We sell grounds-care machines from a catalogue to councils, contractors and orchard owners. They ask for a remote-controlled tracked flail mower, petrol-electric, so that nobody has to walk on a bank behind the cutter.

1. Volume: 300 machines a year.
2. Cut 1 m wide. The operator sets the cutting height by radio, from 25 mm or lower to 180 mm or higher.
3. Use the petrol engine we already buy: 459 cm3, 13.2 kW at 3,600 rpm. Its keyed shaft is 25 mm in diameter and 88 mm long; its base has four M10 threads on 150 x 160 mm. It may tilt 20 degrees in work.
4. Electric track drive, 24 V and 1,700 W in all. Travel at 3.5 km/h or faster.
5. Climb grass banks of 20 degrees, and stand still there when the sticks are released.
6. Ground pressure no higher than 20 kPa, to spare wet turf.
7. Fit our customers' trailers: at most 2.2 m long, 1.35 m wide and 1.15 m high, and no heavier than 385 kg.
8. Driving into a tree or stump at full push must not bend the front.
9. One stop button on the machine stops tracks, cutter and engine. No belt can be touched, and stones are kept down.
10. It works outdoors in rain, dust and chaff. The owner changes blades and tightens tracks with hand tools.
11. Parts and assembly should cost us no more than 9,000 euros a machine. At our volume, money tied up in tooling counts against this.

The designer's answer:

I start with the loads. The target is 385 kg, but engine, batteries, tracks and a metre of cutter add up quickly, so I size the drives for 424 kg, my estimate of the finished machine. That is 4.16 kN. On a 20 degree bank, with a tenth of the weight as rolling resistance, the tracks must pull 4.16 x (0.34 + 0.10) = 1.8 kN. The engine gives 13,200 / 377 = 35 N m.

**Everything the engine turns rides on one cradle**

An electric cutter would be easy to lift, but 13.2 kW at 24 V is 550 A. The cutter is therefore driven by belts, and the question is how to raise it. With the engine on the chassis and only the head on arms, the belt's length changes with every cutting height unless another shaft sits on the pivot. I put engine, generator, belts and head on one welded cradle that rocks in the chassis, so no shaft distance changes. The price is that the engine tilts with the head.

That tilt sets the pivot. With 400 mm from pivot to rotor, 180 mm of lift takes 2 x asin(90/400) = 26 degrees, which is too much for the engine. At 517 mm, 20 degrees carries the blade tips from 20 to 200 mm above the ground.

A self-locking 6 kN screw actuator pushes the cradle's tail down. Its lever about the pivot is 224 mm with the head down and 415 mm with it up. At the worse end it gives 6,000 x 0.224 = 1,340 N m, against about 460 N m that I estimate for the cradle. It uses 118 of its 120 mm stroke. Slots in the tail lugs let the head ride up over bumps on its skids without pulling on the actuator.

**Getting 13 kW to the rotor**

A single belt from the crankshaft would have to run through the cutting chamber. Two stages go round it: a banded pair from the clutch to a cross shaft, and a second pair down outside the right side plate. The first stage, 140 to 170 mm, slows the rotor to 2,965 rpm and raises the torque to 42.5 N m. The tips, at just under 150 mm radius, run at 46.5 m/s. The clutch-brake is rated at 110 N m. Each stage has a sprung idler on its slack run, which takes up stretch without moving the engine. The main belt's guard breathes through nine slots of 6 mm: 12 mm would let a finger through to the belt, about 15 mm behind.

The rotor is a 90 x 5 mm tube with twenty stations of two blades each. A blade of about 0.175 kg at 110 mm radius pulls with 1.9 kN at speed, so the stations stand in opposed pairs that cancel. The stubs are welded in first and their journals ground afterwards between centres, because welding pulls them out of line. Two welded weights at each end then balance the rotor. Blades are 6 mm hardened wear plate on hardened bushes.

**Tracks on 1,700 watts**

Each side has an 850 W motor at 3,000 rpm on a 30:1 worm reducer. At about 70 % efficiency this gives 57 N m at the sprocket. Nine teeth on a 72 mm pitch at 100 rpm make 3.9 km/h. A 50:1 reducer would climb better, but would drop the speed to 2.3 km/h.

The 20 degree bank needs 1.83 kN / 2 x 0.103 m = 94 N m a side. That is above the rated torque and below the 150 N m peak, so steep climbs live on overload. At that peak the 25 mm end of the drive shaft, taken as 21 mm round under its key seat, sees 82 MPa in shear. Normalised C45 yields at about 175 MPa in shear; bending and fatigue at the key seat are still to be worked out. Planetary reducers would waste less power; worm reducers are cheaper and turn the motor upright, beside the batteries. A 4 N m spring brake on each motor gives 120 N m through the reducer, where standing on the bank takes 73 N m.

Tracks 180 mm wide with 737 mm on the ground press with 4,160 / (2 x 0.18 x 0.737) = 15.7 kPa. The idler moves back 50 mm for fitting the track and 25 mm forward for wear, on jack screws outside the track plates.

The generator gives 28 V x 70 A = 1,960 W. On the bank at full speed the motors must give 2 x 94 x 10.5 / 0.7 = 2.8 kW, so two 12 V, 20 Ah lead blocks add at least 0.9 kW; for how long they can is not yet calculated. Lithium would save mass, but the cost aim decides for lead.

**Making 300 of them**

Press tools don't pay at 300 a year, so the frame is S355 plate and tube, lasered, folded, sawn and welded, and the covers are mostly 1.5 mm DC01. Sheet asks for straight folds and holes clear of them. The eight track wheels are one iron casting, 2,400 a year, which carries a pattern; the casting asks for draft and even walls. One side pulley serves both ends of its belt. Engine, reducers, motors, clutch, actuator, bearings, belts, tracks and radio are bought.

At full push the tracks give 2 x 150 / 0.103 = 2.9 kN. With the head low, a removable push bar meets a tree ahead of the hood. Its bent tube is 32 x 4 mm in S355. With a 3 mm wall I estimate 344 MPa when one corner takes the whole push, hard under the yield of 355 MPa. The thicker wall raises the section modulus from 1,815 to 2,199 mm3 and brings that to 344 x 1,815 / 2,199 = 284 MPa. A stump 0.15 to 0.2 m high goes beneath it and meets the 40 x 40 x 3 mm tube that carries the front flap: 2.9 kN x 1.02 m / 4 = 740 N m, or about 155 MPa, and about 180 MPa if the stump strikes at a screw hole, half the yield of S355.

Leads leave the electrics box through six sealed glands, and those for the cradle cross to it in slack loops. A separate earth lead passes the greased pivot. The stop button opens the main contactor's coil circuit and the feed of clutch and ignition relay. Fans draw air through filter mats to keep chaff out.

Assembly runs from the inside out: weld, grind, balance and paint; fit reducers and shafts to the chassis; build up the cradle with rotor, engine, belts and guards; lower it in, shim it and push in the pivot pins; pin the actuator; fit batteries, shelf and leads; close the box; then wheels, outer plates and tracks. For service, blades are reached through a hatch in the hood, the batteries through one in the rear wall, and a cutter belt comes off once its guard is off and its eye bolt is run out.

**Against the brief**

- Volume: the processes suit 300 a year.
- Cut: met on level ground, 1,000 mm over the blades, 20 to 200 mm high. On banks the engine's tilt limits the height.
- Engine: it fits. Tilt is met on level ground. On banks the head's lift adds to the slope, so a high cut on a steep bank would exceed 20 degrees. A tilt sensor on the control board therefore holds the lift back there. It also lowers a head that is already up, and stops the tracks meanwhile, since the full stroke takes 12 s. High cuts on banks are missed for it: will the buyer accept only the lowest cut, 20 mm, when climbing or crossing a 20 degree bank?
- Drive and speed: met, 2 x 850 W at 24 V and 3.9 km/h.
- 20 degree bank: to be tested. Peak torque covers the climb, but rated torque holds only to about 9.6 degrees, so it depends on how long motors and reducers stand 94 N m and the batteries last. For long climbs the motors must give 94 / (30 x 0.7) = 4.5 N m continuously, held to 850 W each; larger ones add mass and climb slower, and the electrics box leaves them little room, so their fit must be checked first. The brakes' torque is enough to stand still.
- Ground pressure: met as an average, 15.7 kPa. The head's weight loads the front of the tracks more: the peak there passes 20 kPa once the centre of mass lies (20 / 15.7 - 1) x 737 / 6 = 34 mm ahead of the contact's middle. Its place must be calculated, and mass moved back or the tracks lengthened if it lies further ahead; the peak is then to be tested.
- Size: met, 1,970 x 1,209 x 1,005 mm over push bar, axle ends, case screws and cable ties.
- Mass: missed. I estimate 424 kg, 10 % over. To shed 39 kg, and what larger motors and a longer push bar add, the frame's plates must be recalculated thinner and lithium batteries priced; whether the two save enough is open.
- Full push: missed in part. With the head low a tree meets the push bar, where I estimate 284 MPa when a corner takes it all, against a yield of 355 MPa; that margin is to be tested. These sums are for a steady push. Running in at 3.9 km/h adds 424 x 1.08 x 1.08 / 2 = 247 J, for which bar, sockets and flap tube must first be calculated, and given a buffer if they would bend. A stump under 0.14 m high passes below the front flap's tube and reaches the blades. A stump between about 0.2 and 0.58 m high passes under the bar's front tube and can bend a rail or the hood's lip. Above about 150 mm of cut, the hood's front edge is ahead of the bar. The bar needs a lower front tube that leads the hood at every cut, and a section calculated anew for that longer reach; how low it can hang without flattening the grass is to be tried.
- Stop and guarding: the stop circuit is there. Guarding is missed in three places: the side sheets of the main belt's guard begin behind the cross shaft, and ahead of them a finger can still reach the belt; the inner sheet ends up to 27 mm above the deck and hangs free in its well, so a finger reaches the belt under its edge too; from below, an arm put in between head and track reaches this belt and the generator's through the deck's open wells. Both sheets must run on to the guard's front, the inner one must also reach down to the deck and the pan, and this removable pan must shut the wells; room at the shaft's housing and end screw, and air for the generator above the pan, are to be worked out. Stopping time and thrown stones are to be tested, since the flaps end 32 mm above the ground in front and 50 mm behind.
- Weather and hand tools: sealing is to be tested. Tracks tighten with a spanner. The outermost blades lie beyond the hatch opening, and access to them is to be tried.
- Cost: not costed. Prices of material, bought parts and casting patterns, and hours for making and assembly, must be added up against the 9,000 euros before release. Worm reducers, lead batteries, shared castings and the absence of press tools serve it.

**A belt within reach, a frame too heavy**

None of the changes called for above is in the model below yet. The belts must be closed in, from below as well, before any machine runs, in our works too; the others hold up its sale.

design.py (build123d, millimetres) builds the pieces and their assembly, and ends with product, the parts list, where each made piece names the folder of its shop programs. Its other words: bodies: what moves as one, the first standing still; joins: how the copies of a body hold; joints: a tree, each at 0 in the pose drawn; stops: copies that meet at the end of a range; loops: pins that close a linkage; couples: gears, screws, belts and cables; springs: their two ends; cables: drawn only; order: each copy with the way it comes from, and how far; show: about six seconds of the product at work; yearly: how many are made in a year; spec: the ratings, loads, sizes and flows of such a product; drives: what moves each axis. Part 1 of 6:

FILE: design.py
"""Remote-controlled tracked flail mower, 1 m cut. x points to the machine's left, y to the rear, z up."""
import functools
import math

from build123d import *


X, Y, Z = Vector(1, 0, 0), Vector(0, 1, 0), Vector(0, 0, 1)
SIDES = (1, -1)  # left, right

# Standard parts
PITCH = {3: 0.5, 4: 0.7, 5: 0.8, 6: 1, 8: 1.25, 10: 1.5, 12: 1.75, 16: 2}
TAP_DRILL = {3: 2.5, 4: 3.3, 5: 4.2, 6: 5, 8: 6.8, 10: 8.5, 12: 10.2}
CLEAR = {3: 3.4, 4: 4.5, 5: 5.5, 6: 6.6, 8: 9, 10: 11, 12: 13.5, 16: 17.5}  # ISO 273
HEXAGON = {6: (10, 4, 5.2, 7), 8: (13, 5.3, 6.8, 9.2), 10: (16, 6.4, 8.4, 11.4), 12: (18, 7.5, 10.8, 14.4), 16: (24, 10, 14.8, 19.6)}  # flats, head, nut, lock nut
WASHER = {6: (6.4, 12, 1.6), 8: (8.4, 16, 1.6), 10: (10.5, 20, 2), 12: (13, 24, 2.5), 16: (17, 30, 3)}
BUTTON = {3: (5.7, 1.65, 2), 4: (7.6, 2.2, 2.5), 5: (9.5, 2.75, 3), 6: (10.5, 3.3, 4), 8: (14, 4.4, 5), 10: (17.5, 5.5, 6)}  # head, height, key
CAP = {4: (7, 3), 6: (10, 5), 8: (13, 6), 10: (16, 8)}  # head, key
CLINCH = {5: (6.4, 8.7, 2), 6: (8.7, 11, 4)}  # self-clinching nuts: hole, body, height
CLINCH_HOLE = CLINCH[6][0]
WELD_NUT = {6: (8, 11, 5), 8: (10.5, 14, 6.5)}  # DIN 929: hole, flats, height
M6_NUT_HOLE, M8_NUT_HOLE = WELD_NUT[6][0], WELD_NUT[8][0]
RIVET_NUT_D, RIVET_NUT_L = 9, 14  # M6, flush head
NIPPLE_THREAD = 5.5  # DIN 71412 A, M6
KEY_W, KEY_H, KEY_SEAT, KEY_WAY = 8, 7, 4, 3.3  # DIN 6885
SHORT_KEY, LONG_KEY, CRANK_KEY = 25, 40, 80
B6204, B6206 = (20, 47, 14, 28.6), (30, 62, 16, 41)  # bore, outside, width, inner ring
UNIT_SQUARE, UNIT_HOLES, UNIT_FLANGE, UNIT_BOSS_D, UNIT_BOSS_H, UNIT_CAP_D = 130, 102, 15, 96, 36, 84  # UCF208
UNIT_HOLE_D, UNIT_BORE, UNIT_RING_D, UNIT_RING_FROM, UNIT_RING_TO, UNIT_GRUB_AT = 16, 40, 56, 2, 51, 44
UNIT_GRUB_ANGLES, UNIT_NIPPLE = (0, 120), (60, 0, 24)
SEAT_D = 30  # pulley and sprocket seats
SLIP, PRESS, END_PLAY = 0.03, 0.02, 0.3  # play of a sliding seat, interference of a pressed one, room behind the second bearing of a pair
K5, H7 = 0.01, 0.02  # over size: a journal for a turning inner ring, a bore in which a standing outer ring can float
END_THREAD, STUD_THREAD_L = 24, 17
END_WASHER_D, END_WASHER_T = 46, 4
PANEL_HOLE = 22.5  # for 22 mm panel switches
SPB, SPA = (14, 3.5, 14, 19), (11, 2.8, 11, 15)  # ISO 4183 grooves: datum width, above and below datum, pitch
GROOVE_ANGLES, NARROW_UP_TO = (34, 38), {SPB: 190, SPA: 118}  # ISO 4183: the narrower groove up to these datum diameters
BELT_BACK, BELT_DEPTH = 6.5, 7  # banded BX belts, above and below datum; they run in SPB grooves

# Tracks, 180 x 72 x 34
TRACK_X, TRACK_W, TRACK_LINKS = 495, 180, 34
CORD, LUG_H = 9, 16  # the steel cords lie amid the carcass
BAND_W, BAND_H, POCKET_L, POCKET_TOP = 24, 6, 40, 12  # the raised middle of the tread roofs the pockets between the cores
WHEEL_D, WHEEL_W, WHEEL_RIM, WHEEL_WEB, WHEEL_HUB_D, WHEEL_HUB_W = 170, 40, 7, 6, 64, 52
WHEEL_Z = WHEEL_D / 2 + 2 * CORD + LUG_H
WHEEL_YS = (-40, 195, 470, 697)
SPROCKET = (843, 262)  # low enough for the track's horns to be lifted over the teeth under the fender
SPROCKET_TEETH, SPROCKET_ROOT, SPROCKET_TIP, SPROCKET_T = 9, 94, 114, 12
SPROCKET_HUB_D, SPROCKET_COLLAR_D, SPROCKET_HUB_W = 56, 68, 50
LUG = [(22, -18), (22, 4), (37, 8), (58, 26), (89, 26), (89, 10), (60, 0), (54, -13), (58, -25), (48, -29), (38, -18)]
HORN_X, HORN_W, HORN_H = 28, 12, 20
FRAME_IN, FRAME_T, FRAME_LIP = 62, 4, 28
FRAME_TOP = ((-98, 150), (850, 194))
FRAME_BOTTOM = 78
TAKE_UP, TAKE_UP_SPARE = 50, 25  # the idler goes back to slip the track on, and forward for 50 mm of stretch and wear
AXLE_HALF, AXLE_COLLAR_D, AXLE_THREAD, SPACER_D = 92, 26, 16, 28
# The jacks lie outside the track plates, where a spanner reaches them with the track on
JACK_OFF, JACK_LUG_Y, JACK_LUG_T, JACK_LUG_W, JACK_L, JACK_HOLE = 13, 44, 12, 32, 100, 13
JACK_PAD_T, JACK_PAD_W, JACK_PAD_FRONT, JACK_PAD_REACH, JACK_PAD_LEG = 4, 36, 14, 26, 22
JACK_X = FRAME_IN + FRAME_T + JACK_OFF
JACK_HEAD = WHEEL_YS[0] + JACK_PAD_REACH + HEXAGON[10][1]
JACK_TRAVEL = JACK_LUG_Y - JACK_HEAD
BRIDGE_YS, BRIDGE_T, BRIDGE_H, TENON_H, TENON_PLAY = (100, 590), 6, 62, 30, 1

# Chassis
WALL_IN, WALL_T = 346, 4
WALL_OUT = WALL_IN + WALL_T
NOSE_Y, FENDER_Z, FENDER_T, FENDER_OUT, FENDER_END = -195, 416, 3, 465, 1050
BOX_FRONT, BOX_REAR, BOX_FLOOR, BOX_RIM, BOX_TOP = 742, 990, 180, 540, 645
BULKHEAD_T, TRAY_T, COVER_T, COVER_LAP = 3, 2, 1.5, 18
COVER_GAP, COVER_SLOT, SEAL_T = 2, 10.6, 3  # room all round the welded box, slots for the screws, and the foam that fills the lap
COVER_FRONT, COVER_BACK, COVER_HALF = BOX_FRONT - COVER_GAP - COVER_T, BOX_REAR + COVER_GAP + COVER_T, WALL_OUT + COVER_GAP + COVER_T
COVER_STRIP_X, COVER_STRIP_H, COVER_STRIP_T = (-245, 350), 24, 3
CROSS_TUBE, CROSS_TUBE_YS, CROSS_TUBE_Z = 50, (105, 590), 125
SMALL_TUBE, TUBE_WALL, TUBE_CORNER = 40, 3, 5
STIFFENER_Y, STIFFENER_Z = BOX_FRONT + BULKHEAD_T + SMALL_TUBE / 2, 490
GUSSET_YS = (0, 560)
COVER_SCREW_XS, COVER_SCREW_Y, COVER_SCREW_Z = (-220, 25, 270), 880, 531
SWITCH_AT = (915, 504)
EARTH_XS, EARTH_Z = (223, -200), 483  # through bulkhead and stiffener, on bare metal: for the battery's minus; for the engine's strap
EARTH_LUG_T, EARTH_LUG_W, EARTH_LUG_L, EARTH_BARREL_D, EARTH_D = 3, 17, 36, 12, 11
FAN, FAN_T, FAN_HOLES, FAN_X, FAN_Z, VENT_W, VENT_PITCH, MAT_T = 120, 25, 105, 250, 275, 7, 10, 8
DOOR, DOOR_Z, DOOR_OPENING, DOOR_OPENING_Z, DOOR_VENTS = (250, 216), 300, (200, 190), 303, (180, 17)  # the battery hatch; vents: width, rows
DOOR_SCREWS = [(x, z) for x in (-114, 114) for z in (215, 385)]
COVER_VENT_Z, COVER_VENTS, COVER_MAT = 590, (220, 5), (236, 66)
GLAND_XS, GLAND_Z, GLAND_THREAD, GLAND_BORE = (-300, -250, -150, -100, -50, 0), 385, 25, 17  # pedestal, lamps, generator plus and minus, engine, lift
SEALS = {  # leads, their diameter, radius of their circle, squeeze
    "Pedestal seal": (3, 5, 4, 0.8), "Lamp seal": (2, 6, 3.8, 0.8), "Single seal": (1, 9, 0, 0.8), "Engine seal": (3, 6, 4.3, 0.55)}
SEALED = ("Pedestal seal", "Lamp seal", "Single seal", "Single seal", "Engine seal", "Single seal")  # gland by gland
FLOOR_WAY, FLOOR_GROMMET_D, SHELL_WAY, SHELL_GROMMET_D = (-318, 486), 36, (593, 435), 28  # in the pedestal's floor; y and z in its side, for the lamp leads
LID_X, LID_Y, LID_TAB = (130, 347), (743, 945), (226, 290)
LID_SCREWS = [(x, y) for x in (165, 312) for y in (753, 930)]
LID_OPENING_AT, LID_OPENING, GASKET_T, LID_GAP = (sum(LID_X) / 2, 841), (185, 150), 3, 2
CONSOLE_HALF = 125
CONSOLE = [(872, BOX_TOP), (872, 726), (895, 756), (940, 756), (978, 690), (978, BOX_TOP)]
CONSOLE_HOLE_XS, CONSOLE_HOLE_Y = (-70, 70), 918
PEDESTAL_X, PEDESTAL_NOSE, PEDESTAL_R, PEDESTAL_REAR, PEDESTAL_TOP, PEDESTAL_T = -335, 535, 80, 732, 690, 3
PEDESTAL_BOLTS = [(-395, 595), (-395, 705)]
PEDESTAL_SCREWS = [(PEDESTAL_X - 45, 712), (PEDESTAL_X + 45, 712)]
PEDESTAL_LUG, STARTER_FUSE_AT, START_FUSE_AT = (560, 438), (-378, 570), (-277, 590)  # y and z of the side screw; x and z on the rear wall
BEACON_Y, AERIAL_Y = 550, 675

# Track drives
REDUCER_X, REDUCER_OFFSET, REDUCER_RATIO, REDUCER_BORE, REDUCER_HALF, REDUCER_INPUT = 233, 63, 30, 25, 56, 95
REDUCER_SPIGOT_D, REDUCER_SPIGOT_L = 70, 3.5
MOTOR_FLANGE, MOTOR_FLANGE_T, MOTOR_HOLES, MOTOR_D, MOTOR_L, MOTOR_SHAFT = 126, 10, 100, 100, 170, 14

# Electrics
BATTERY, BATTERY_Y = (77, 181, 167), 884
STARTER_BATTERY, STARTER_BATTERY_AT = (98, 151, 95), (-318, 612)
POLE_D, POLE_H, POLE_IN = 14, 10, (13, 18)  # from the side and from the end
BOOT_BORE = 13.5  # stretched over the pole
STRAP_T, STRAP_W, STRAP_DROP, STRAP_REACH, PAN_T, PAN_LIP = 3, 25, 34, 21, 1.5, 30
LIP_PAD_L, FOAM_T, FOAM_SQUEEZED = 140, 6, 4.5
PILLAR_D, PILLAR_WALL = 12, 2.5
SHELF_HALF, SHELF_T, SHELF_SCREW_X = 172, 3, 85
SHELF_FRONT, SHELF_WING = BOX_FRONT + BULKHEAD_T + 9, (310, 828)  # the wing carries the fuses under the service lid
SHELF_Z = STIFFENER_Z + SMALL_TUBE / 2 + SHELF_T
CONTROLLER_AT, CONTROLLER_HOLES = (-108, 878), (100, 166)
SUPPLY_STUDS, PHASE_X, PHASE_YS, SENSOR_PLUG = (14, -52), 42, (-52, -32, -12), (20, -22)  # on the controller
MOTOR_TERMINAL_XS = (-21, -7, 7, 21)  # three phases; sensors and brake
CONTACTOR_AT, FUSE_AT, CONTROL_FUSE_AT, LIFT_FUSE_AT, RECEIVER_AT, UNIT_SCREW_SPAN = (8, 945), (256, 806), (256, 772), (163, 772), (8, 772), 76
SHELF_SLOT_AT, SHELF_SLOT = (8, 828), (92, 56)
BOARD_AT, BOARD, BOARD_T, BOARD_HOLES, STANDOFF_H = (116, 878), (100, 170), 2.4, (90, 160), 10
PLUGS = {"lift": (-37, -64), "lift supply": (24, -63), "start": (-38, -44), "engine": (-38, -29), "clutch": (-38, -14), "lamps": (-38, 10), "contactor": (-38, 34), "supply": (-38, 58),
         "receiver": (0, -78), "beacon": (14, -77), "servo": (40, -60), "controller": (40, -34), "stop": (40, 50), "voltmeter": (10, 77), "fans": (-14, 77)}

# Cage and lamps
CAGE_X, CAGE_FRONT, CAGE_REAR, CAGE_Z, CAGE_D, CAGE_WALL, CAGE_BEND = 441, -30, 615, 985, 38, 2, 100
CAGE_LEAN, CAGE_HEEL = 9, 85  # the rear legs lean forward above a short upright heel
CAGE_BAR_D, CAGE_BAR_YS, PLUG_L = 35, (88, 436), 25
LAMP_X, LAMP, LAMP_DROP, LAMP_SCREW_DROP = 236, (114, 30, 76), 94, 38
# The right lamp's lead hangs outboard of the engine. The left one's is tied along the cage behind a drip loop, since the muffler swings back under it
LEAD_D, LEAD_OFF, LEAD_PITCH, TIE_W, TIE_T = 6, 22, 6.4, 4.8, 1.2
BAR_TIE_XS, HOOP_TIE_YS, LEG_TIE_ZS = (60, -80, -215, -330), (190, 295, 400), (860, 690, 530)  # the last takes both leads

# Cradle
PIVOT, LIFT = (0, 282), 20
PIVOT_D, BOSS_D, BUSH_D, ARM_BOSS_L, WALL_BOSS_L, BUSH_FLANGE, FLAG_T = 30, 52, 36, 50, 8, 3, 5
ARM_SPIGOT_D, ARM_SPIGOT_L = 46, 7.5
SHIM_D, SHIM_PACK = 42, 4  # the two welded frames leave 4.5 a side, give or take 3; shims fill it to 0.5
FLAG_SCREWS, BUSH_PLAY, GREASE_AT = [(-92, 322), (-92, 284)], 0.15, -30
STOP_PIN, STOP_PIN_D, STOP_PIN_L, STOP_PIN_SPIGOT, DOUBLER_T = (-174, 335), 30, 32, 20, 8
ARM_IN, ARM_T = 323, 6
PAD_T, PAD_SCREWS = 15, [(-195, 392), (-155, 392)]
DECK_T, DECK_Z, APRON_Z = 4, 320, 419
DECK = [(-352, APRON_Z), (-215, APRON_Z), (-75, DECK_Z), (420, DECK_Z)]
DECK_WELL_XS, DECK_WELL = (-245, -124, 165), (114, 83)  # down the slope, beside and behind the step
BELT_WELL_X, BELT_WELL_FRONT, IDLER_WELL = -182, -308, (126, 45)  # room to pass the main belt round the cross pulley; for its idler to swing down, from the slope to that y
MEMBER_YS = (135, 395)
ACTUATOR_X, ACTUATOR_BASE, ACTUATOR_END = 110, (707, 445), (452, 292)
ACTUATOR_LUG_T, ACTUATOR_GAP, CLEVIS_D, FLOAT = 6, 34, 12, 20

# Head
SIDE_IN, SIDE_T = 510, 5
SIDE_OUT = SIDE_IN + SIDE_T
HOOD_T, HOOD_TOP, HOOD_REAR, BEAM = 2.5, 397, -296, (60, 40)
BEAM_Z = APRON_Z - DECK_T - BEAM[1]
HOOD_LIP, LIP_SEAM, LIP_STITCH, LIP_STITCH_XS = (-815, 196), 2.5, 50, (-485, -160, 160, 485)
HOOD = [(-768, 212), (-716, 316), (-608, HOOD_TOP), (-415, HOOD_TOP), (-368, BEAM_Z), (HOOD_REAR, BEAM_Z), (HOOD_REAR, 135)]
HATCH_Y, HATCH_FRAME, HATCH_PAN, HATCH_OPENING, HATCH_T = -512, (810, 184), (756, 138, 24), (730, 116), 2
HATCH_SCREWS = [(x, HATCH_Y + y) for x in (-376, 0, 376) for y in (-81, 81)]
RAIL_H, RAIL_T, FRONT_RAIL, FRONT_RAKE, REAR_RAIL_Z = 30, 6, (-774, 160), 12, 180
FLAP_HALF, FLAP_H, FLAP_ABOVE, FLAP_T, STRIP_W, STRIP_T = 495, 170, 40, 5, 24, 3
FLAP_SCREW_XS = (-450, -270, -90, 90, 270, 450)
SKID_CENTRE, SKID_R, SKID_T, SKID_ARC, SKID_X = (-550, 300), 300, 5, (-68, 46), (498, 574)
SKID_CORNER, SKID_BOLT_R, SKID_BOLT_ANGLES = 14, 248, (-49, -19, 42)
SKID_STUD_L, BEARING_STUD_L = 30, 40
BAR_MOUTH, BAR_ANGLE, BAR_D, BAR_REACH_OUT, BAR_BEND = (-698, 350), 50, 32, 320, 70
BAR_RAIL_D, BAR_RAILS = 28, (85, 205)
BAR_WALL, BAR_RAIL_WALL = 4, 2  # the bent tube takes the tracks' full push
SOCKET_D, SOCKET_BORE, SOCKET_L, SOCKET_SCREWS = 42, 33, 100, (25, 75)
SOCKET_FLOOR = (40, 16, 4)
SOCKET_TURN = 35  # the clamp screws lean outward
BAR_X = SIDE_OUT + SOCKET_D / 2

# Rotor
ROTOR = (-505, 170)
ROTOR_TUBE_D, ROTOR_TUBE_WALL, ROTOR_HALF, ROTOR_SLOT = 90, 5, 504, 54
STUB_PLUG, STUB_NECK_D, DISC_D, DISC_T = 40, 50, 116, 5
ROTOR_JOURNAL = 39.99  # ground after welding
ROTOR_FLOAT = 3  # at the plain end, for the head's welded width; at the drive end the pulley clamps the bearing's ring against the shoulder
CENTRE_D, CENTRE_MOUTH, CENTRE_DEPTH, TAPPED_MOUTH = 4, 8.5, 9, 14  # 60 degree centres, DIN 332 A4, and round the M10 hole
PIN_R, STATION_PITCH, LUG_T, LUG_GAP = 75, 48, 8, 13.2
FLAIL_BUSH_D, FLAIL_BUSH_BORE, FLAIL_BUSH_L, FLAIL_BOLT_L, FLAIL_BOLT_PLAIN = 18, 12.3, 13, 50, 27
# The stations stand in opposed pairs, so that they cancel in force and in moment and leave the tube straight at speed
STATION_ANGLES = [0, 180, 315, 135, 225, 45, 135, 315, 180, 0, 135, 315, 90, 270, 45, 225, 315, 135, 270, 90]
# Two weights at each end are turned on the tube until the rotor runs within G6.3, and welded; drawn opposed, where they cancel
WEIGHT_X, WEIGHT_D, WEIGHT_ARC = 488, 114, 80
BLADE_T, BLADE_W, BLADE_SHANK, BLADE_WING, BLADE_ANGLE, BLADE_BEND = 6, 40, 40, 52, 50, 18
BLADE_BEVEL, BLADE_LAND, BLADE_EDGE_FROM, BLADE_TEETH = 35, 0.5, 12, (21, 32, 43)

# Belt drives
CRANK, CROSS, GENERATOR = (230, 455), (-245, 503), (-205, 415)
CRANK_D, CRANK_L, CRANK_SHOULDER, BLOCK_SIDE = 25, 88, -124, -78
FIELD_X, CLUTCH_RECESS_R = (-166, -142), 30
CLUTCH_DATUM, CROSS_DATUM, SIDE_DATUM, CHARGE_DATUM, GENERATOR_DATUM = 140, 170, 150, 125, 70
MAIN_BELT_X, SIDE_BELT_X, CHARGE_BELT_X = -212, -578, -100
PULLEY_W, SIDE_HUB_W, CROSS_HUB_W, CHARGE_W, CHARGE_HUB_W = 44, 34, 62, 20, 14
CHARGE_CUP = (45, 53)  # inner and outer radius: it reaches back over the engine's bearing boss
PULLEY_HUB_D, PULLEY_WEB, PULLEY_RIM = 58, 10, 8
CROSS_BOSS_D, CROSS_BOSS_H, CROSS_STEP_D, CROSS_STEP_H, PULLER_R = 70, 3, 140, 1.5, 50
# Cast pulleys and idlers are drilled in the web, where and as often as each needs, until they balance to ISO 254; two holes are drawn, opposed, where they cancel
IDLER_BALANCE, SIDE_BALANCE, CROSS_BALANCE = (20, 57), (12, 41), (16, 49)  # the holes' diameter, and the radius on which they lie
BALANCE_ANGLE, CROSS_BALANCE_DEPTH = 30, 3  # the cross pulley's are blind, from behind
SIDE_FACE, CROSS_FACE = SIDE_BELT_X - PULLEY_W / 2, MAIN_BELT_X + PULLEY_W / 2
SIDE_RECESS_D, SIDE_RECESS = 50, 5  # the end washer is sunk in the side pulley's face
SIDE_SHAFT_END = SIDE_FACE + SIDE_RECESS + 1
HOUSING_D, HOUSING_BORE, HOUSING_FROM, HOUSING_TO = 76, 56, 1 - SIDE_OUT, CROSS_FACE - CROSS_HUB_W
HOUSING_FLANGE, HOUSING_FLANGE_T, HOUSING_HOLES, CROSS_SHAFT_D = 140, 8, 108, 36
HOUSING_STAY_X, HOUSING_STAY_YS, HOUSING_NIPPLE_AT = -276, (-313, -165), 32
IDLER_D, IDLER_W, TENSION_ARM, TENSION_ARM_AT, TENSION_ARM_T, TENSION_BOSS_D, TENSION_PIN = 160, 44, 120, 23, 6, 30, (16, 30)
BELT_OFF = -SIDE_BELT_X - SIDE_OUT  # from a tensioner's plate to its belt
SPRING_D, SPRING_WIRE, SPRING_AT, SPRING_SPAN, SPRING_FREE, SPRING_COILS, POST_D = 22, 3.2, 12, 204, 144, 34, 12
EYE_D, EYE_T, EYE_BOLT_L, EYE_REACH, POST_T, POST_W = 18, 9, 120, 38, 8, 30  # DIN 444 M8; from its eye to the post
LOOP_GROOVE_D, LOOP_GROOVE_W = 9, 4
MAIN_IDLER, MAIN_ARM_ANGLE, MAIN_SPRING_ANGLE = (-14, 418), -30, 20
SIDE_IDLER, SIDE_ARM_ANGLE, SIDE_SPRING_ANGLE = (-346, 259), 54, 162
BRACKET_T = 5
CASE_OUT, CASE_IN, CASE_FACE_T, GUARD_T = -615, -522, 2.5, 1.5
CASE = [(-172.5, 577), (-215, 614), (-312, 614), (-602, 205), (-602, 130), (-545, 70), (-490, 64), (-435, 58), (-330, 100), (-205, 235), (-112, 470), (-130, 540)]
CASE_BACK_FOOT, CASE_NUT_ROOM = 385, 30
CASE_BACK_LEG = [(-240, CASE_BACK_FOOT, 15), (-265, 230, 15), (-350, 165, 10), (-355, 145, 10), (-320, 111)]
CASE_POSTS, CASE_POST_FLATS, CASE_NOTCH, CASE_NOTCH_Z = [(-335, 145), (-193, 405), (-347, 456)], 14, (19, 30), 316
CASE_POST_L = -CASE_OUT - CASE_FACE_T - GUARD_T - SIDE_OUT
GUARD_X = (-308, -180)
GUARD = [(-374, 428), (-374, 470), (-340, 612), (-245, 616), (110, 570), (300, 560), (345, 490), (345, DECK_Z + GUARD_T), (378, DECK_Z + GUARD_T)]
GUARD_FOOT_SCREWS, GUARD_BRACKET_SCREWS = [(-286, 362), (-202, 362)], [(-284, -332), (-78, -332)]
GUARD_FRONT_XS, GUARD_FRONT_Z = (-290, -198), 442
GUARD_SIDE_END, SHIELD_X = 143, BLOCK_SIDE - 2  # where the front guards end and the clutch cover begins; their edge at the engine
CHARGE_GUARD_X, CHARGE_GUARD_NECK, CHARGE_GUARD_SCREW = (-116.5, -66.5), 112, (-138, 60)
HARNESS_NOTCH = (45, 339)  # y and z: the charge guard's inner side stands clear of the generator's cables from here on
CHARGE_GUARD = [(-350, APRON_Z + PEDESTAL_T), (-262, APRON_Z + PEDESTAL_T), (-262, 455), (-240, 466), (GUARD_SIDE_END, 520)]
CLUTCH_COVER_SCREW, CLUTCH_COVER_TAB, CLUTCH_COVER_NOTCH = (-150, 362), (-192, 170), (-128, 360)
GENERATOR_D, GENERATOR_L, GENERATOR_EAR_R, GENERATOR_EARS, MOUNT_T = 140, 150, 120, (160, 75, -15), 5
MOUNT_SCREW_X, MOUNT_FRONT_YS, MOUNT_REAR_YS, MOUNT_SLACKEN, MOUNT_TIGHTEN = -30, (-332, -312), (-42, -22), 12, 8
DOME_R, DOME_Y, DOME_Z, DOME_X, DOME_SKIRT = 102, -192, 436, (9, 200), 352
DOME_SCREWS = [(45, -316), (182, -316), (220, -245)]
ENGINE_BOLTS = [(x, y) for x in (-50, 100) for y in (180, 340)]
CLIPS, CLIP_REACH, HARNESS_H, HARNESS_D = [(70, -33), (-92, 320), (-95.5, 436)], 25, 5.5, 9  # the generator's sleeved cables run this high above the deck
CLIP_HALF, EDGE_CLIP_HALF = HARNESS_D + 1, HARNESS_D + 4.5  # the last clip takes the clutch's lead too
DECK_TAB_X, DECK_TAB, DECK_TAB_R = (-140, -65), [(458, DECK_Z), (480, 294)], 12  # the leads leave over its rounded lip
# The clutch's tab straddles a rubber-sleeved tongue, and is free along it and by STAY_FLOAT above it
STAY_X, STAY_W, STAY_TOP, STAY_FLOAT, STAY_SCREWS = -155, 46, 355, 3, [(-168, 325), (-144, 325)]
SLEEVE_T, SLEEVE_L, SLEEVE_H, TAB_T = 2, 30, 21, 6
CYLINDER_ANGLE = 20
SERVO_AT, THROTTLE_LINK = (195, -45, 150), 55  # from the crank's centre; on to the governor's lever


# ---------------------------------------------------------------- sketches and places

def at(point, axis=Z, across=None):
    """A place whose z points along the axis."""
    return Location(Plane(point, x_dir=across, z_dir=axis))


def polar(centre, radius, angle):
    return centre[0] + radius * math.cos(math.radians(angle)), centre[1] + radius * math.sin(math.radians(angle))


def square(centre, span):
    return [(centre[0] + a * span / 2, centre[1] + b * span / 2) for a in (-1, 1) for b in (-1, 1)]


def outline(corners, radius=0):
    """A closed outline through (u, v) or (u, v, corner radius)."""
    points, stops = [Vector(*c[:2]) for c in corners], []
    for k, corner in enumerate(corners):
        p, r = points[k], corner[2] if len(corner) > 2 else radius
        a, b = (points[k - 1] - p).normalized(), (points[(k + 1) % len(points)] - p).normalized()
        half = math.radians(a.get_angle(b)) / 2
        if r and half < math.radians(89.9):
            stops.append((p + a * (r / math.tan(half)), p + (a + b).normalized() * (r / math.sin(half) - r), p + b * (r / math.tan(half))))
        else:
            stops.append((p,))
    with BuildSketch() as sketch:
        with BuildLine():
            for here, there in zip(stops, stops[1:] + stops[:1]):
                if len(here) == 3:
                    ThreePointArc(*here)
                if (there[0] - here[-1]).length > 1e-6:
                    Line(here[-1], there[0])
        make_face()
    face = sketch.face()
    return face if face.normal_at().Z > 0 else -face


def strip(points, t, r):
    """The section of a bent sheet: one face runs through the points, the metal lies to their left (t > 0) or right."""
    p = [Vector(*q) for q in points]
    ways = [(b - a).normalized() for a, b in zip(p, p[1:])]
    lefts = [Vector(-w.Y, w.X) for w in ways]
    near, far = [], []
    for k, q in enumerate(p):
        a, b = lefts[max(k - 1, 0)], lefts[min(k, len(ways) - 1)]
        other, turn = q + (a + b) * (t / (1 + a.dot(b))), a.cross(b).Z * t
        radii = (0, 0) if abs(turn) < 1e-9 else (r + abs(t), r) if turn > 0 else (r, r + abs(t))
        near.append((q.X, q.Y, radii[0]))
        far.append((other.X, other.Y, radii[1]))
    return outline(near + far[::-1])


def flange(a, b, out, up, t, leg):
    """A square fold, radius t, on the edge a to b of a plate's upper face; the leg is measured from that face."""
    section = Plane(a, x_dir=out, z_dir=out.cross(up)) * strip([(0, 0), (t, 0), (t, leg)], -t, t)
    return Solid.extrude(section, Vector(b) - Vector(a))


def half_section(corners):
    """The half section of a turned piece through (radius, z) or (radius, z, chamfer)."""
    points, cut = [Vector(*c[:2]) for c in corners], []
    for k, corner in enumerate(corners):
        near = (points[k - 1], points[(k + 1) % len(points)])
        cut += [points[k] + (q - points[k]).normalized() * corner[2] for q in near] if len(corner) > 2 else [points[k]]
    return Plane.XZ * outline([(p.X, p.Y) for p in cut])


def ring_section(bore, outside, z0, z1, edge=0.5):
    return half_section([(bore / 2, z0, edge), (outside / 2, z0, edge), (outside / 2, z1, edge), (bore / 2, z1, edge)])


def tapped(d, depth, z=0, way=-1, drilled=None):
    """The half section of a blind tapped hole that enters at z."""
    core, bottom = TAP_DRILL[d] / 2, drilled or depth + 3 * PITCH[d]
    return half_section([(r, z + way * s) for r, s in [(0, 0), (d / 2, 0), (d / 2, depth), (core, depth), (core, bottom), (0, bottom + 0.6 * core)]])


def groove_slope(datum, kind):
    """The slope of a V-belt groove's flank."""
    narrow, wide = GROOVE_ANGLES
    return math.tan(math.radians((narrow if datum <= NARROW_UP_TO[kind] else wide) / 2))


def grooves(datum, kind, middles):
    """The corners of V-belt grooves in a rim, with z rising."""
    width, above, below, _ = kind
    top, foot = (width / 2 + s * groove_slope(datum, kind) for s in (above, -below))
    return [c for z in middles for c in ((datum / 2 + above, z - top), (datum / 2 - below, z - foot), (datum / 2 - below, z + foot), (datum / 2 + above, z + top))]


def keyway(bore):
    """The section of a hub's keyway, toward +x."""
    return outline([(0, -KEY_W / 2), (bore / 2 + KEY_WAY, -KEY_W / 2), (bore / 2 + KEY_WAY, KEY_W / 2), (0, KEY_W / 2)])


def key_seat(d, z, length):
    """The floor of a shaft's key seat, toward +x."""
    with BuildSketch(Plane((d / 2 - KEY_SEAT, 0, z), x_dir=Z, z_dir=X)) as sketch:
        SlotOverall(length, KEY_W)
    return sketch.sketch


def box_section(w, h):
    with BuildSketch(Plane.YZ) as sketch:
        RectangleRounded(w, h, TUBE_CORNER)
        RectangleRounded(w - 2 * TUBE_WALL, h - 2 * TUBE_WALL, TUBE_CORNER - TUBE_WALL, mode=Mode.SUBTRACT)
    return sketch.sketch


def wraps(wheels):
    """(centre, radius, from, to) for each wheel of a belt that runs anticlockwise; a back idler has a negative radius."""
    leaves = []
    for (a, ra), (b, rb) in zip(wheels, wheels[1:] + wheels[:1]):
        leaves.append(math.degrees(math.atan2(b[1] - a[1], b[0] - a[0]) - math.acos((ra - rb) / math.dist(a, b))))
    return [(c, r, leaves[k - 1], leaves[k - 1] + math.copysign(((leaves[k] - leaves[k - 1]) * math.copysign(1, r)) % 360, r)) for k, (c, r) in enumerate(wheels)]


def belt_line(wheels, out=0):
    arcs = [[polar(c, r + out, a) for a in (a0, (a0 + a1) / 2, a1)] for c, r, a0, a1 in wraps(wheels)]
    with BuildLine() as line:
        for here, there in zip(arcs, arcs[1:] + arcs[:1]):
            ThreePointArc(*here)
            Line(here[-1], there[0])
    return line.wire()


def links(wheels, count, phase=0):
    """Evenly spaced places on a track's cord line, from the first wheel on: x across, y along, z outward."""
    arcs, runs = wraps(wheels), []
    for (c, r, a0, a1), (c2, r2, b0, _) in zip(arcs, arcs[1:] + arcs[:1]):
        runs.append((c, r, a0, r * math.radians(a1 - a0), math.dist(polar(c, r, a1), polar(c2, r2, b0))))
    step, places = sum(run[3] + run[4] for run in runs) / count, []
    for k in range(count):
        s = (k + phase) * step
        for c, r, a0, arc, straight in runs:
            if s < arc + straight:
                angle = a0 + math.degrees(min(s, arc) / r)
                places.append(at((0, *polar(polar(c, r, angle), max(s - arc, 0), angle + 90)), (0, *polar((0, 0), 1, angle)), X))
                break
            s -= arc + straight
    return places


def y_at(a, b, z):
    """Where the line from a to b reaches that height."""
    return a[0] + (b[0] - a[0]) * (z - a[1]) / (b[1] - a[1])


def z_at(a, b, y):
    return y_at(a[::-1], b[::-1], y)


def block(x, y, z, radius=0):
    """A box between these limits, its edges rounded."""
    solid = Solid.make_box(x[1] - x[0], y[1] - y[0], z[1] - z[0], Plane((x[0], y[0], z[0])))
    return solid.fillet(radius, solid.edges()) if radius else solid


def vents(width, rows):
    """Two columns of slots, too narrow for a finger."""
    with BuildSketch() as sketch:
        with GridLocations(width / 2 + 3, VENT_PITCH, 2, rows):
            Rectangle(width / 2 - 3, VENT_W)
    return sketch.sketch


def lifted(point, angle):
    """Where a point of the cradle lies when the head is raised by that angle."""
    reach = Vector(point[0] - PIVOT[0], point[1] - PIVOT[1]).rotate(Axis.Z, -angle)
    return PIVOT[0] + reach.X, PIVOT[1] + reach.Y


TRACK_WHEELS = [(SPROCKET, SPROCKET_ROOT + CORD), ((WHEEL_YS[0], WHEEL_Z), WHEEL_D / 2 + CORD), ((WHEEL_YS[-1], WHEEL_Z), WHEEL_D / 2 + CORD)]
MAIN_WHEELS = [(CRANK, CLUTCH_DATUM / 2), (CROSS, CROSS_DATUM / 2), (MAIN_IDLER, -IDLER_D / 2 - BELT_BACK)]
SIDE_WHEELS = [(CROSS, SIDE_DATUM / 2), (ROTOR, SIDE_DATUM / 2), (SIDE_IDLER, -IDLER_D / 2 - BELT_BACK)]
CHARGE_WHEELS = [(CRANK, CHARGE_DATUM / 2), (GENERATOR, GENERATOR_DATUM / 2)]
MAIN_ARM_PIVOT, SIDE_ARM_PIVOT = polar(MAIN_IDLER, TENSION_ARM, MAIN_ARM_ANGLE), polar(SIDE_IDLER, TENSION_ARM, SIDE_ARM_ANGLE)
MAIN_ANCHOR = polar(MAIN_IDLER, SPRING_SPAN + EYE_REACH, MAIN_SPRING_ANGLE)
TAB_SEAT = at((*CLUTCH_COVER_TAB, z_at(*GUARD[4:6], CLUTCH_COVER_TAB[1])), X.cross(Vector(0, *GUARD[5]) - Vector(0, *GUARD[4])), X)
SKID_BOLTS = [polar(SKID_CENTRE, SKID_BOLT_R, a - 90) for a in SKID_BOLT_ANGLES]
GENERATOR_BOLTS = [polar(GENERATOR, GENERATOR_EAR_R, a) for a in GENERATOR_EARS]
ACTUATOR_L = math.dist(ACTUATOR_BASE, ACTUATOR_END)
ACTUATOR_WAY = Vector(0, ACTUATOR_END[0] - ACTUATOR_BASE[0], ACTUATOR_END[1] - ACTUATOR_BASE[1]).normalized()
STROKE = math.dist(ACTUATOR_BASE, lifted(ACTUATOR_END, LIFT)) - ACTUATOR_L
BATTERY_BOLT_X = BATTERY[0] + STRAP_REACH
STARTER_BOLT_Y = STARTER_BATTERY[1] / 2 + STRAP_REACH
APRON_SCREWS = [*GUARD_BRACKET_SCREWS, *((MOUNT_SCREW_X, y) for y in MOUNT_FRONT_YS), *DOME_SCREWS]
DECK_SCREWS = [*GUARD_FOOT_SCREWS, *((MOUNT_SCREW_X, y) for y in MOUNT_REAR_YS), *STAY_SCREWS]
CLIP_SCREWS = [(x + math.copysign(CLIP_REACH, x), y) for x, y in CLIPS]
STARTER_FUSE_SCREWS = [(x, z + s * UNIT_SCREW_SPAN / 2) for x, z in (STARTER_FUSE_AT, START_FUSE_AT) for s in SIDES]
SHELF_SCREWS = [(CONTROLLER_AT[0] + a * CONTROLLER_HOLES[0] / 2, CONTROLLER_AT[1] + b * CONTROLLER_HOLES[1] / 2) for a in SIDES for b in SIDES]
SHELF_SCREWS += [(x + a * UNIT_SCREW_SPAN / 2, y) for x, y in (CONTACTOR_AT, FUSE_AT, CONTROL_FUSE_AT, LIFT_FUSE_AT, RECEIVER_AT) for a in SIDES]
STIFFENER_HOLES = [(x, y - STIFFENER_Y) for x, y in SHELF_SCREWS[-6:]]
BOARD_SCREWS = [(a * BOARD_HOLES[0] / 2, b * BOARD_HOLES[1] / 2) for a in SIDES for b in SIDES]
FAN_SCREWS = [p for s in SIDES for p in square((s * FAN_X, FAN_Z), FAN_HOLES)]


# ---------------------------------------------------------------- chassis

def make_chassis_wall():
    with BuildPart() as part:
        with BuildSketch(Plane.YZ):
            add(outline([(NOSE_Y, FENDER_Z), (NOSE_Y, 290, 20), (-35, 150, 20), (62, 150, 8), (62, 85, 10), (650, 85, 40), (765, BOX_FLOOR - 8, 20), (BOX_REAR, BOX_FLOOR - 8, 5),
                         (BOX_REAR, BOX_RIM), (BOX_FRONT, BOX_RIM), (BOX_FRONT, FENDER_Z, 4)]))
            with Locations(*((y, CROSS_TUBE_Z) for y in CROSS_TUBE_YS)):
                RectangleRounded(CROSS_TUBE + 0.3, CROSS_TUBE + 0.3, TUBE_CORNER, mode=Mode.SUBTRACT)
            with Locations((350, 215)):  # lets cuttings and rain out
                SlotOverall(390, 136, mode=Mode.SUBTRACT)
            holes = [([PIVOT], PIVOT_D + 1), ([STOP_PIN], STOP_PIN_SPIGOT + 0.3), (FLAG_SCREWS, CLEAR[8]), ([SPROCKET], REDUCER_SPIGOT_D + 0.2),
                     (square(SPROCKET, UNIT_HOLES), CLEAR[12]), ([SWITCH_AT], PANEL_HOLE), ([(COVER_SCREW_Y, COVER_SCREW_Z)], M6_NUT_HOLE)]
            for places, d in holes:
                with Locations(*places):
                    Circle(d / 2, mode=Mode.SUBTRACT)
        extrude(amount=WALL_T)
    return part.part


def make_fender():
    with BuildPart() as part:
        with BuildSketch():
            add(outline([(WALL_OUT, NOSE_Y), (WALL_OUT + 14, NOSE_Y, 5), (FENDER_OUT, -55, 20), (FENDER_OUT, FENDER_END, 60), (WALL_OUT, FENDER_END)]))
            with Locations((CAGE_X, CAGE_FRONT), (CAGE_X, CAGE_REAR)):
                Circle(CLEAR[12] / 2, mode=Mode.SUBTRACT)
            with Locations(*((-x, y) for x, y in PEDESTAL_BOLTS)):
                Circle(CLEAR[8] / 2, mode=Mode.SUBTRACT)
        extrude(amount=FENDER_T / 2, both=True)
    return part.part


def make_fender_gusset():
    with BuildPart() as part:
        with BuildSketch(Plane.XZ):
            add(outline([(0, 0), (108, 0), (108, -10, 3), (45, -26, 20), (10, -70, 3), (0, -70)]))
        extrude(amount=WALL_T / 2, both=True)
    return part.part


def make_rear_step():
    with BuildPart() as part:
        with BuildSketch(Plane.YZ):
            add(strip([(BOX_REAR, FENDER_Z), (FENDER_END, FENDER_Z), (FENDER_END, FENDER_Z - 20)], -FENDER_T, FENDER_T))
        extrude(amount=WALL_OUT, both=True)
    return part.part


JACK_WAYS = [(s * (TRACK_X - JACK_X), -CROSS_TUBE / 2, WHEEL_Z - CROSS_TUBE_Z) for s in SIDES]


def make_cross_tube():  # the inner jacks run back through the front one
    with BuildPart() as part:
        extrude(box_section(CROSS_TUBE, CROSS_TUBE), amount=TRACK_X - FRAME_IN - FRAME_T, both=True)
        with Locations(*(at(p, Y) for p in JACK_WAYS)):
            Cylinder(JACK_HOLE / 2, CROSS_TUBE, align=UP, mode=Mode.SUBTRACT)
    return part.part


def make_belly_plate():  # lifts stubble and stones clear of the box
    front, low = CROSS_TUBE_YS[1] + CROSS_TUBE / 2, CROSS_TUBE_Z - CROSS_TUBE / 2 + TUBE_CORNER
    with BuildPart() as part:
        with BuildSketch(Plane.YZ):
            add(strip([(front, low), (front + 35, low), (BOX_FRONT - 2, BOX_FLOOR - 2)], COVER_T, COVER_T))
        extrude(amount=WALL_IN, both=True)
    return part.part


def make_bulkhead():
    with BuildPart() as part:
        with BuildSketch(Plane.XZ):
            add(outline([(-WALL_IN, BOX_FLOOR), (WALL_IN, BOX_FLOOR), (WALL_IN, BOX_RIM), (-WALL_IN, BOX_RIM)]))
            with Locations(*((x, GLAND_Z) for x in GLAND_XS)):
                Circle(GLAND_THREAD / 2 + 0.25, mode=Mode.SUBTRACT)
            with Locations(*((x, COVER_SCREW_Z) for x in COVER_SCREW_XS)):
                Circle(M6_NUT_HOLE / 2, mode=Mode.SUBTRACT)
            with Locations(*((x, EARTH_Z) for x in EARTH_XS)):
                Circle(CLEAR[8] / 2, mode=Mode.SUBTRACT)
        extrude(amount=-BULKHEAD_T)
    return part.part


def make_bulkhead_stiffener():  # takes the actuator's thrust and carries the shelf
    with BuildPart() as part:
        extrude(box_section(SMALL_TUBE, SMALL_TUBE), amount=WALL_IN, both=True)
        with Locations(*((s * SHELF_SCREW_X, 0, SMALL_TUBE / 2) for s in SIDES)):
            Cylinder(RIVET_NUT_D / 2, 4 * TUBE_WALL, mode=Mode.SUBTRACT)
        with Locations(*((*p, SMALL_TUBE / 2) for p in STIFFENER_HOLES)):  # room for the shelf's clinch nuts
            Cylinder(CLEAR[10] / 2, 4 * TUBE_WALL, mode=Mode.SUBTRACT)
        with Locations(*(at((x, 0, EARTH_Z - STIFFENER_Z), Y) for x in EARTH_XS)):
            Cylinder(CLEAR[8] / 2, SMALL_TUBE, mode=Mode.SUBTRACT)
    return part.part


def make_box_tray():  # floor and rear wall
    with BuildPart() as part:
        with BuildSketch(Plane.YZ):
            add(strip([(BOX_FRONT + BULKHEAD_T, BOX_FLOOR), (BOX_REAR, BOX_FLOOR), (BOX_REAR, BOX_RIM)], TRAY_T, TRAY_T))
        extrude(amount=WALL_IN, both=True)
        with Locations(*((s * BATTERY_BOLT_X, BATTERY_Y, BOX_FLOOR) for s in SIDES)):
            Cylinder(CLINCH_HOLE / 2, 10, mode=Mode.SUBTRACT)
        with Locations(*((s * 140, BOX_FRONT + 30, BOX_FLOOR) for s in SIDES)):  # drains
            Cylinder(3.5, 10, mode=Mode.SUBTRACT)
        with Locations(*(at((s * SHELF_SCREW_X, BOX_REAR, SHELF_Z - 22), Y) for s in SIDES)):
            Cylinder(CLEAR[6] / 2, 10, mode=Mode.SUBTRACT)
        with BuildSketch(Plane.XZ.offset(-BOX_REAR)):
            with Locations((0, DOOR_OPENING_Z)):  # the batteries slide out here
                RectangleRounded(*DOOR_OPENING, 8)
            for z in range(-5 * VENT_PITCH, 5 * VENT_PITCH + 1, VENT_PITCH):  # the fans blow out behind the reducers
                with Locations(*((s * FAN_X, FAN_Z + z) for s in SIDES)):
                    Rectangle(2 * round(math.sqrt((FAN / 2 - 2) ** 2 - (abs(z) + VENT_W / 2) ** 2)), VENT_W)
            for places, d in ((DOOR_SCREWS, CLINCH_HOLE), (FAN_SCREWS, CLEAR[4])):
                with Locations(*places):
                    Circle(d / 2)
        extrude(amount=TRAY_T, mode=Mode.SUBTRACT)
    return part.part


def make_battery_hatch():  # cool air comes in here, over the batteries
    with BuildPart() as part:
        with BuildSketch(Plane.XZ):
            with Locations((0, DOOR_Z)):
                RectangleRounded(*DOOR, 8)
            with Locations((0, DOOR_OPENING_Z)):
                add(vents(*DOOR_VENTS), mode=Mode.SUBTRACT)
            with Locations(*DOOR_SCREWS):
                Circle(CLEAR[6] / 2, mode=Mode.SUBTRACT)
        extrude(amount=-TRAY_T)
    return part.part


def filter_mat(width, height):
    with BuildPart() as part:
        with BuildSketch(Plane.XZ):
            RectangleRounded(width, height, 6)
        extrude(amount=MAT_T)
    return part.part


def make_hatch_filter():
    return filter_mat(DOOR_OPENING[0] - 4, DOOR_OPENING[1] - 4)


def make_cover_filter():
    return filter_mat(*COVER_MAT)


def make_vent_hood():  # keeps the rain from the cover's vents
    with BuildPart() as part:
        with BuildSketch(Plane.YZ):
            add(strip([(0, 46), (0, 32), (25, 20), (25, -32)], COVER_T, COVER_T))
        extrude(amount=COVER_VENTS[0] / 2 + 15, both=True)
    return part.part


def cover_slots():
    """For the screws in the cover's front and sides."""
    with BuildSketch() as slot:
        SlotOverall(COVER_SLOT, CLEAR[6])
    places = [*(at((x, BOX_FRONT + 5, COVER_SCREW_Z), -Y, X) for x in COVER_SCREW_XS), *(at((s * (WALL_OUT - 5), COVER_SCREW_Y, COVER_SCREW_Z), X * s, Y) for s in SIDES)]
    return [p * Solid.extrude(slot.face(), Z * 20) for p in places]


def make_box_cover():  # its corners are welded shut, and drawn as folded
    half, front, rear, under = COVER_HALF - 2 * COVER_T, COVER_FRONT + 2 * COVER_T, COVER_BACK - 2 * COVER_T, BOX_TOP - COVER_T
    with BuildPart() as part:
        with BuildSketch(Plane.XY.offset(under)):
            add(outline([(-half, front), (half, front), (half, rear), (-half, rear)]))
            with Locations(LID_OPENING_AT):  # service opening
                RectangleRounded(*LID_OPENING, 10, mode=Mode.SUBTRACT)
            with Locations((0, 925)):  # under the console
                RectangleRounded(220, 84, 10, mode=Mode.SUBTRACT)
            with Locations(*LID_SCREWS):
                Circle(CLINCH_HOLE / 2, mode=Mode.SUBTRACT)
        extrude(amount=COVER_T)
        edges = [((-half, front), (half, front), -Y), ((-half, rear), (half, rear), Y), ((half, front), (half, rear), X), ((-half, front), (-half, rear), -X)]
        for a, b, out in edges:
            add(flange((*a, under), (*b, under), out, -Z, COVER_T, under - BOX_RIM + COVER_LAP))
        add(cover_slots(), mode=Mode.SUBTRACT)
        with BuildSketch(Plane.XZ.offset(-COVER_BACK)):  # cool air comes in over the electronics
            with Locations((0, COVER_VENT_Z)):
                add(vents(*COVER_VENTS))
        extrude(amount=COVER_T, mode=Mode.SUBTRACT)
    return part.part


def make_cover_strip():  # stiffens the cover's front edge between its screws
    (x0, x1), low = COVER_STRIP_X, BOX_RIM - COVER_LAP
    with BuildPart() as part:
        with BuildSketch(Plane.XZ.offset(-COVER_FRONT)):
            add(outline([(x0, low), (x1, low), (x1, low + COVER_STRIP_H), (x0, low + COVER_STRIP_H)], 2))
        extrude(amount=COVER_STRIP_T)
        add(cover_slots(), mode=Mode.SUBTRACT)
    return part.part

def make_cover_seal():  # keeps the fans from drawing chaff through the lap
    w, length = 2 * (COVER_HALF - COVER_T), COVER_BACK - COVER_FRONT - 2 * COVER_T
    with BuildPart() as part:
        with BuildSketch(Plane((0, (COVER_FRONT + COVER_BACK) / 2, BOX_RIM - 1))):
            Rectangle(w, length)
            Rectangle(w - 2 * SEAL_T, length - 2 * SEAL_T, mode=Mode.SUBTRACT)
        extrude(amount=2 - COVER_LAP)
        add(cover_slots(), mode=Mode.SUBTRACT)
    return part.part


def make_service_lid():
    (x0, x1), (y0, y1), (tab0, tab1) = LID_X, LID_Y, LID_TAB
    with BuildPart() as part:
        with BuildSketch():
            add(outline([(x0, y0), (tab0, y0), (tab0, y0 - 24), (tab1, y0 - 24), (tab1, y0), (x1, y0), (x1, y1), (x0, y1)], 5))
            with Locations(*LID_SCREWS):
                Circle(CLEAR[6] / 2, mode=Mode.SUBTRACT)
        extrude(amount=FENDER_T)
    return part.part


GASKET_EDGE = [(LID_X[0] + 1, LID_Y[0] + 1, 5), (LID_X[1] - 1, LID_Y[0] + 1, 5), (LID_X[1] - 1, LID_Y[1] - 1, 5), (LID_X[0] + 1, LID_Y[1] - 1, 5)]
GASKET_WINDOW = [(LID_OPENING_AT[0] + a * LID_OPENING[0] / 2, LID_OPENING_AT[1] + b * LID_OPENING[1] / 2, 10) for a, b in ((-1, -1), (1, -1), (1, 1), (-1, 1))]


def make_lid_gasket():  # a washer in each hole limits its squeeze
    with BuildPart() as part:
        with BuildSketch():
            add(outline(GASKET_EDGE))
            add(outline(GASKET_WINDOW), mode=Mode.SUBTRACT)
            with Locations(*LID_SCREWS):
                Circle(WASHER[6][1] / 2, mode=Mode.SUBTRACT)
        extrude(amount=-GASKET_T)
    return part.part


def make_console():
    with BuildPart() as part:
        with BuildSketch(Plane.YZ):
            add(strip(CONSOLE, -COVER_T, COVER_T))
        extrude(amount=CONSOLE_HALF, both=True)
        with Locations(*((x, CONSOLE_HOLE_Y, CONSOLE[2][1]) for x in CONSOLE_HOLE_XS)):
            Cylinder(PANEL_HOLE / 2, 10, mode=Mode.SUBTRACT)
    return part.part


def make_console_cheek():
    with BuildPart() as part:
        with BuildSketch(Plane.YZ):
            add(outline([CONSOLE[0], *((*p, 2 * COVER_T) for p in CONSOLE[1:-1]), CONSOLE[-1]]))
        extrude(amount=COVER_T)
    return part.part


def make_transmitter_holder():
    front = CONSOLE[0][0]
    with BuildPart() as part:
        with BuildSketch(Plane.YZ):
            add(strip([(front, 690), (front, 730), (front + 14, 752), (front + 14, 815)], TRAY_T, TRAY_T))
        extrude(amount=100, both=True)
        with BuildSketch(Plane.XZ):
            add(outline([(-72, 690, 5), (72, 690, 5), (72, 768, 40), (98, 815, 3), (-98, 815, 3), (-72, 768, 40)]))
        extrude(amount=-BOX_REAR, mode=Mode.INTERSECT)
    return part.part


def pedestal_plan(inset=0):
    r = PEDESTAL_R - inset
    return outline([(PEDESTAL_X - r, PEDESTAL_REAR), (PEDESTAL_X - r, PEDESTAL_NOSE - r, r), (PEDESTAL_X + r, PEDESTAL_NOSE - r, r), (PEDESTAL_X + r, PEDESTAL_REAR)])


def make_pedestal_base():  # carries the starter battery and its fuses
    t, half, top = PEDESTAL_T, PEDESTAL_R - COVER_T - 0.5, PEDESTAL_TOP - COVER_T
    (x, y), (lug_y, lug_z), fold = STARTER_BATTERY_AT, PEDESTAL_LUG, PEDESTAL_X - PEDESTAL_R + COVER_T + 2 * t
    with BuildPart() as part:
        with BuildSketch(Plane.YZ.offset(PEDESTAL_X)):
            add(strip([(PEDESTAL_NOSE - PEDESTAL_R, FENDER_Z), (PEDESTAL_REAR, FENDER_Z), (PEDESTAL_REAR, top), (PEDESTAL_REAR - 36, top)], t, t))
        extrude(amount=half, both=True)
        extrude(pedestal_plan(PEDESTAL_R - half), amount=PEDESTAL_TOP, mode=Mode.INTERSECT)
        with Locations((fold - 10, lug_y, FENDER_Z)):  # a lug for the shell's side screw
            Box(20, 38, 10, mode=Mode.SUBTRACT)
        add(flange((fold, lug_y - 15, FENDER_Z + t), (fold, lug_y + 15, FENDER_Z + t), -X, Z, t, lug_z + 9 - FENDER_Z))
        holes = [([(*p, FENDER_Z) for p in PEDESTAL_BOLTS], Z, CLEAR[8]), ([(*FLOOR_WAY, FENDER_Z)], Z, FLOOR_GROMMET_D),
                 ([*((x, y + s * STARTER_BOLT_Y, FENDER_Z) for s in SIDES), *((*p, top) for p in PEDESTAL_SCREWS)], Z, M6_NUT_HOLE), ([(fold - t, lug_y, lug_z)], X, M6_NUT_HOLE),
                 ([(u, PEDESTAL_REAR, z) for u, z in STARTER_FUSE_SCREWS], Y, CLINCH[5][0])]
        for places, axis, d in holes:
            with Locations(*(at(p, axis) for p in places)):
                Cylinder(d / 2, 10, mode=Mode.SUBTRACT)
    return part.part


def make_pedestal_shell():
    with BuildPart() as part:
        with BuildSketch(Plane.XY.offset(FENDER_Z + 1)):
            add(pedestal_plan())
            add(pedestal_plan(COVER_T), mode=Mode.SUBTRACT)
        extrude(amount=PEDESTAL_TOP - COVER_T - FENDER_Z - 1)
        with Locations(at((PEDESTAL_X - PEDESTAL_R, *PEDESTAL_LUG), X)):
            Cylinder(CLEAR[6] / 2, 10, mode=Mode.SUBTRACT)
        with BuildSketch(Plane.YZ.offset(PEDESTAL_X - PEDESTAL_R)):  # open below, so that the shell lifts off the lamp leads
            SlotCenterPoint((SHELL_WAY[0], FENDER_Z), SHELL_WAY, SHELL_GROMMET_D)
        extrude(amount=COVER_T, mode=Mode.SUBTRACT)
    return part.part


def make_pedestal_top():
    with BuildPart() as part:
        with BuildSketch():
            add(pedestal_plan())
            with Locations((PEDESTAL_X, BEACON_Y), (PEDESTAL_X, AERIAL_Y)):
                Circle(CLEAR[10] / 2, mode=Mode.SUBTRACT)
            with Locations((PEDESTAL_X, BEACON_Y + 30)):  # for the beacon's lead
                Circle(7, mode=Mode.SUBTRACT)
            with Locations(*PEDESTAL_SCREWS):
                Circle(CLEAR[6] / 2, mode=Mode.SUBTRACT)
        extrude(amount=-COVER_T)
    return part.part
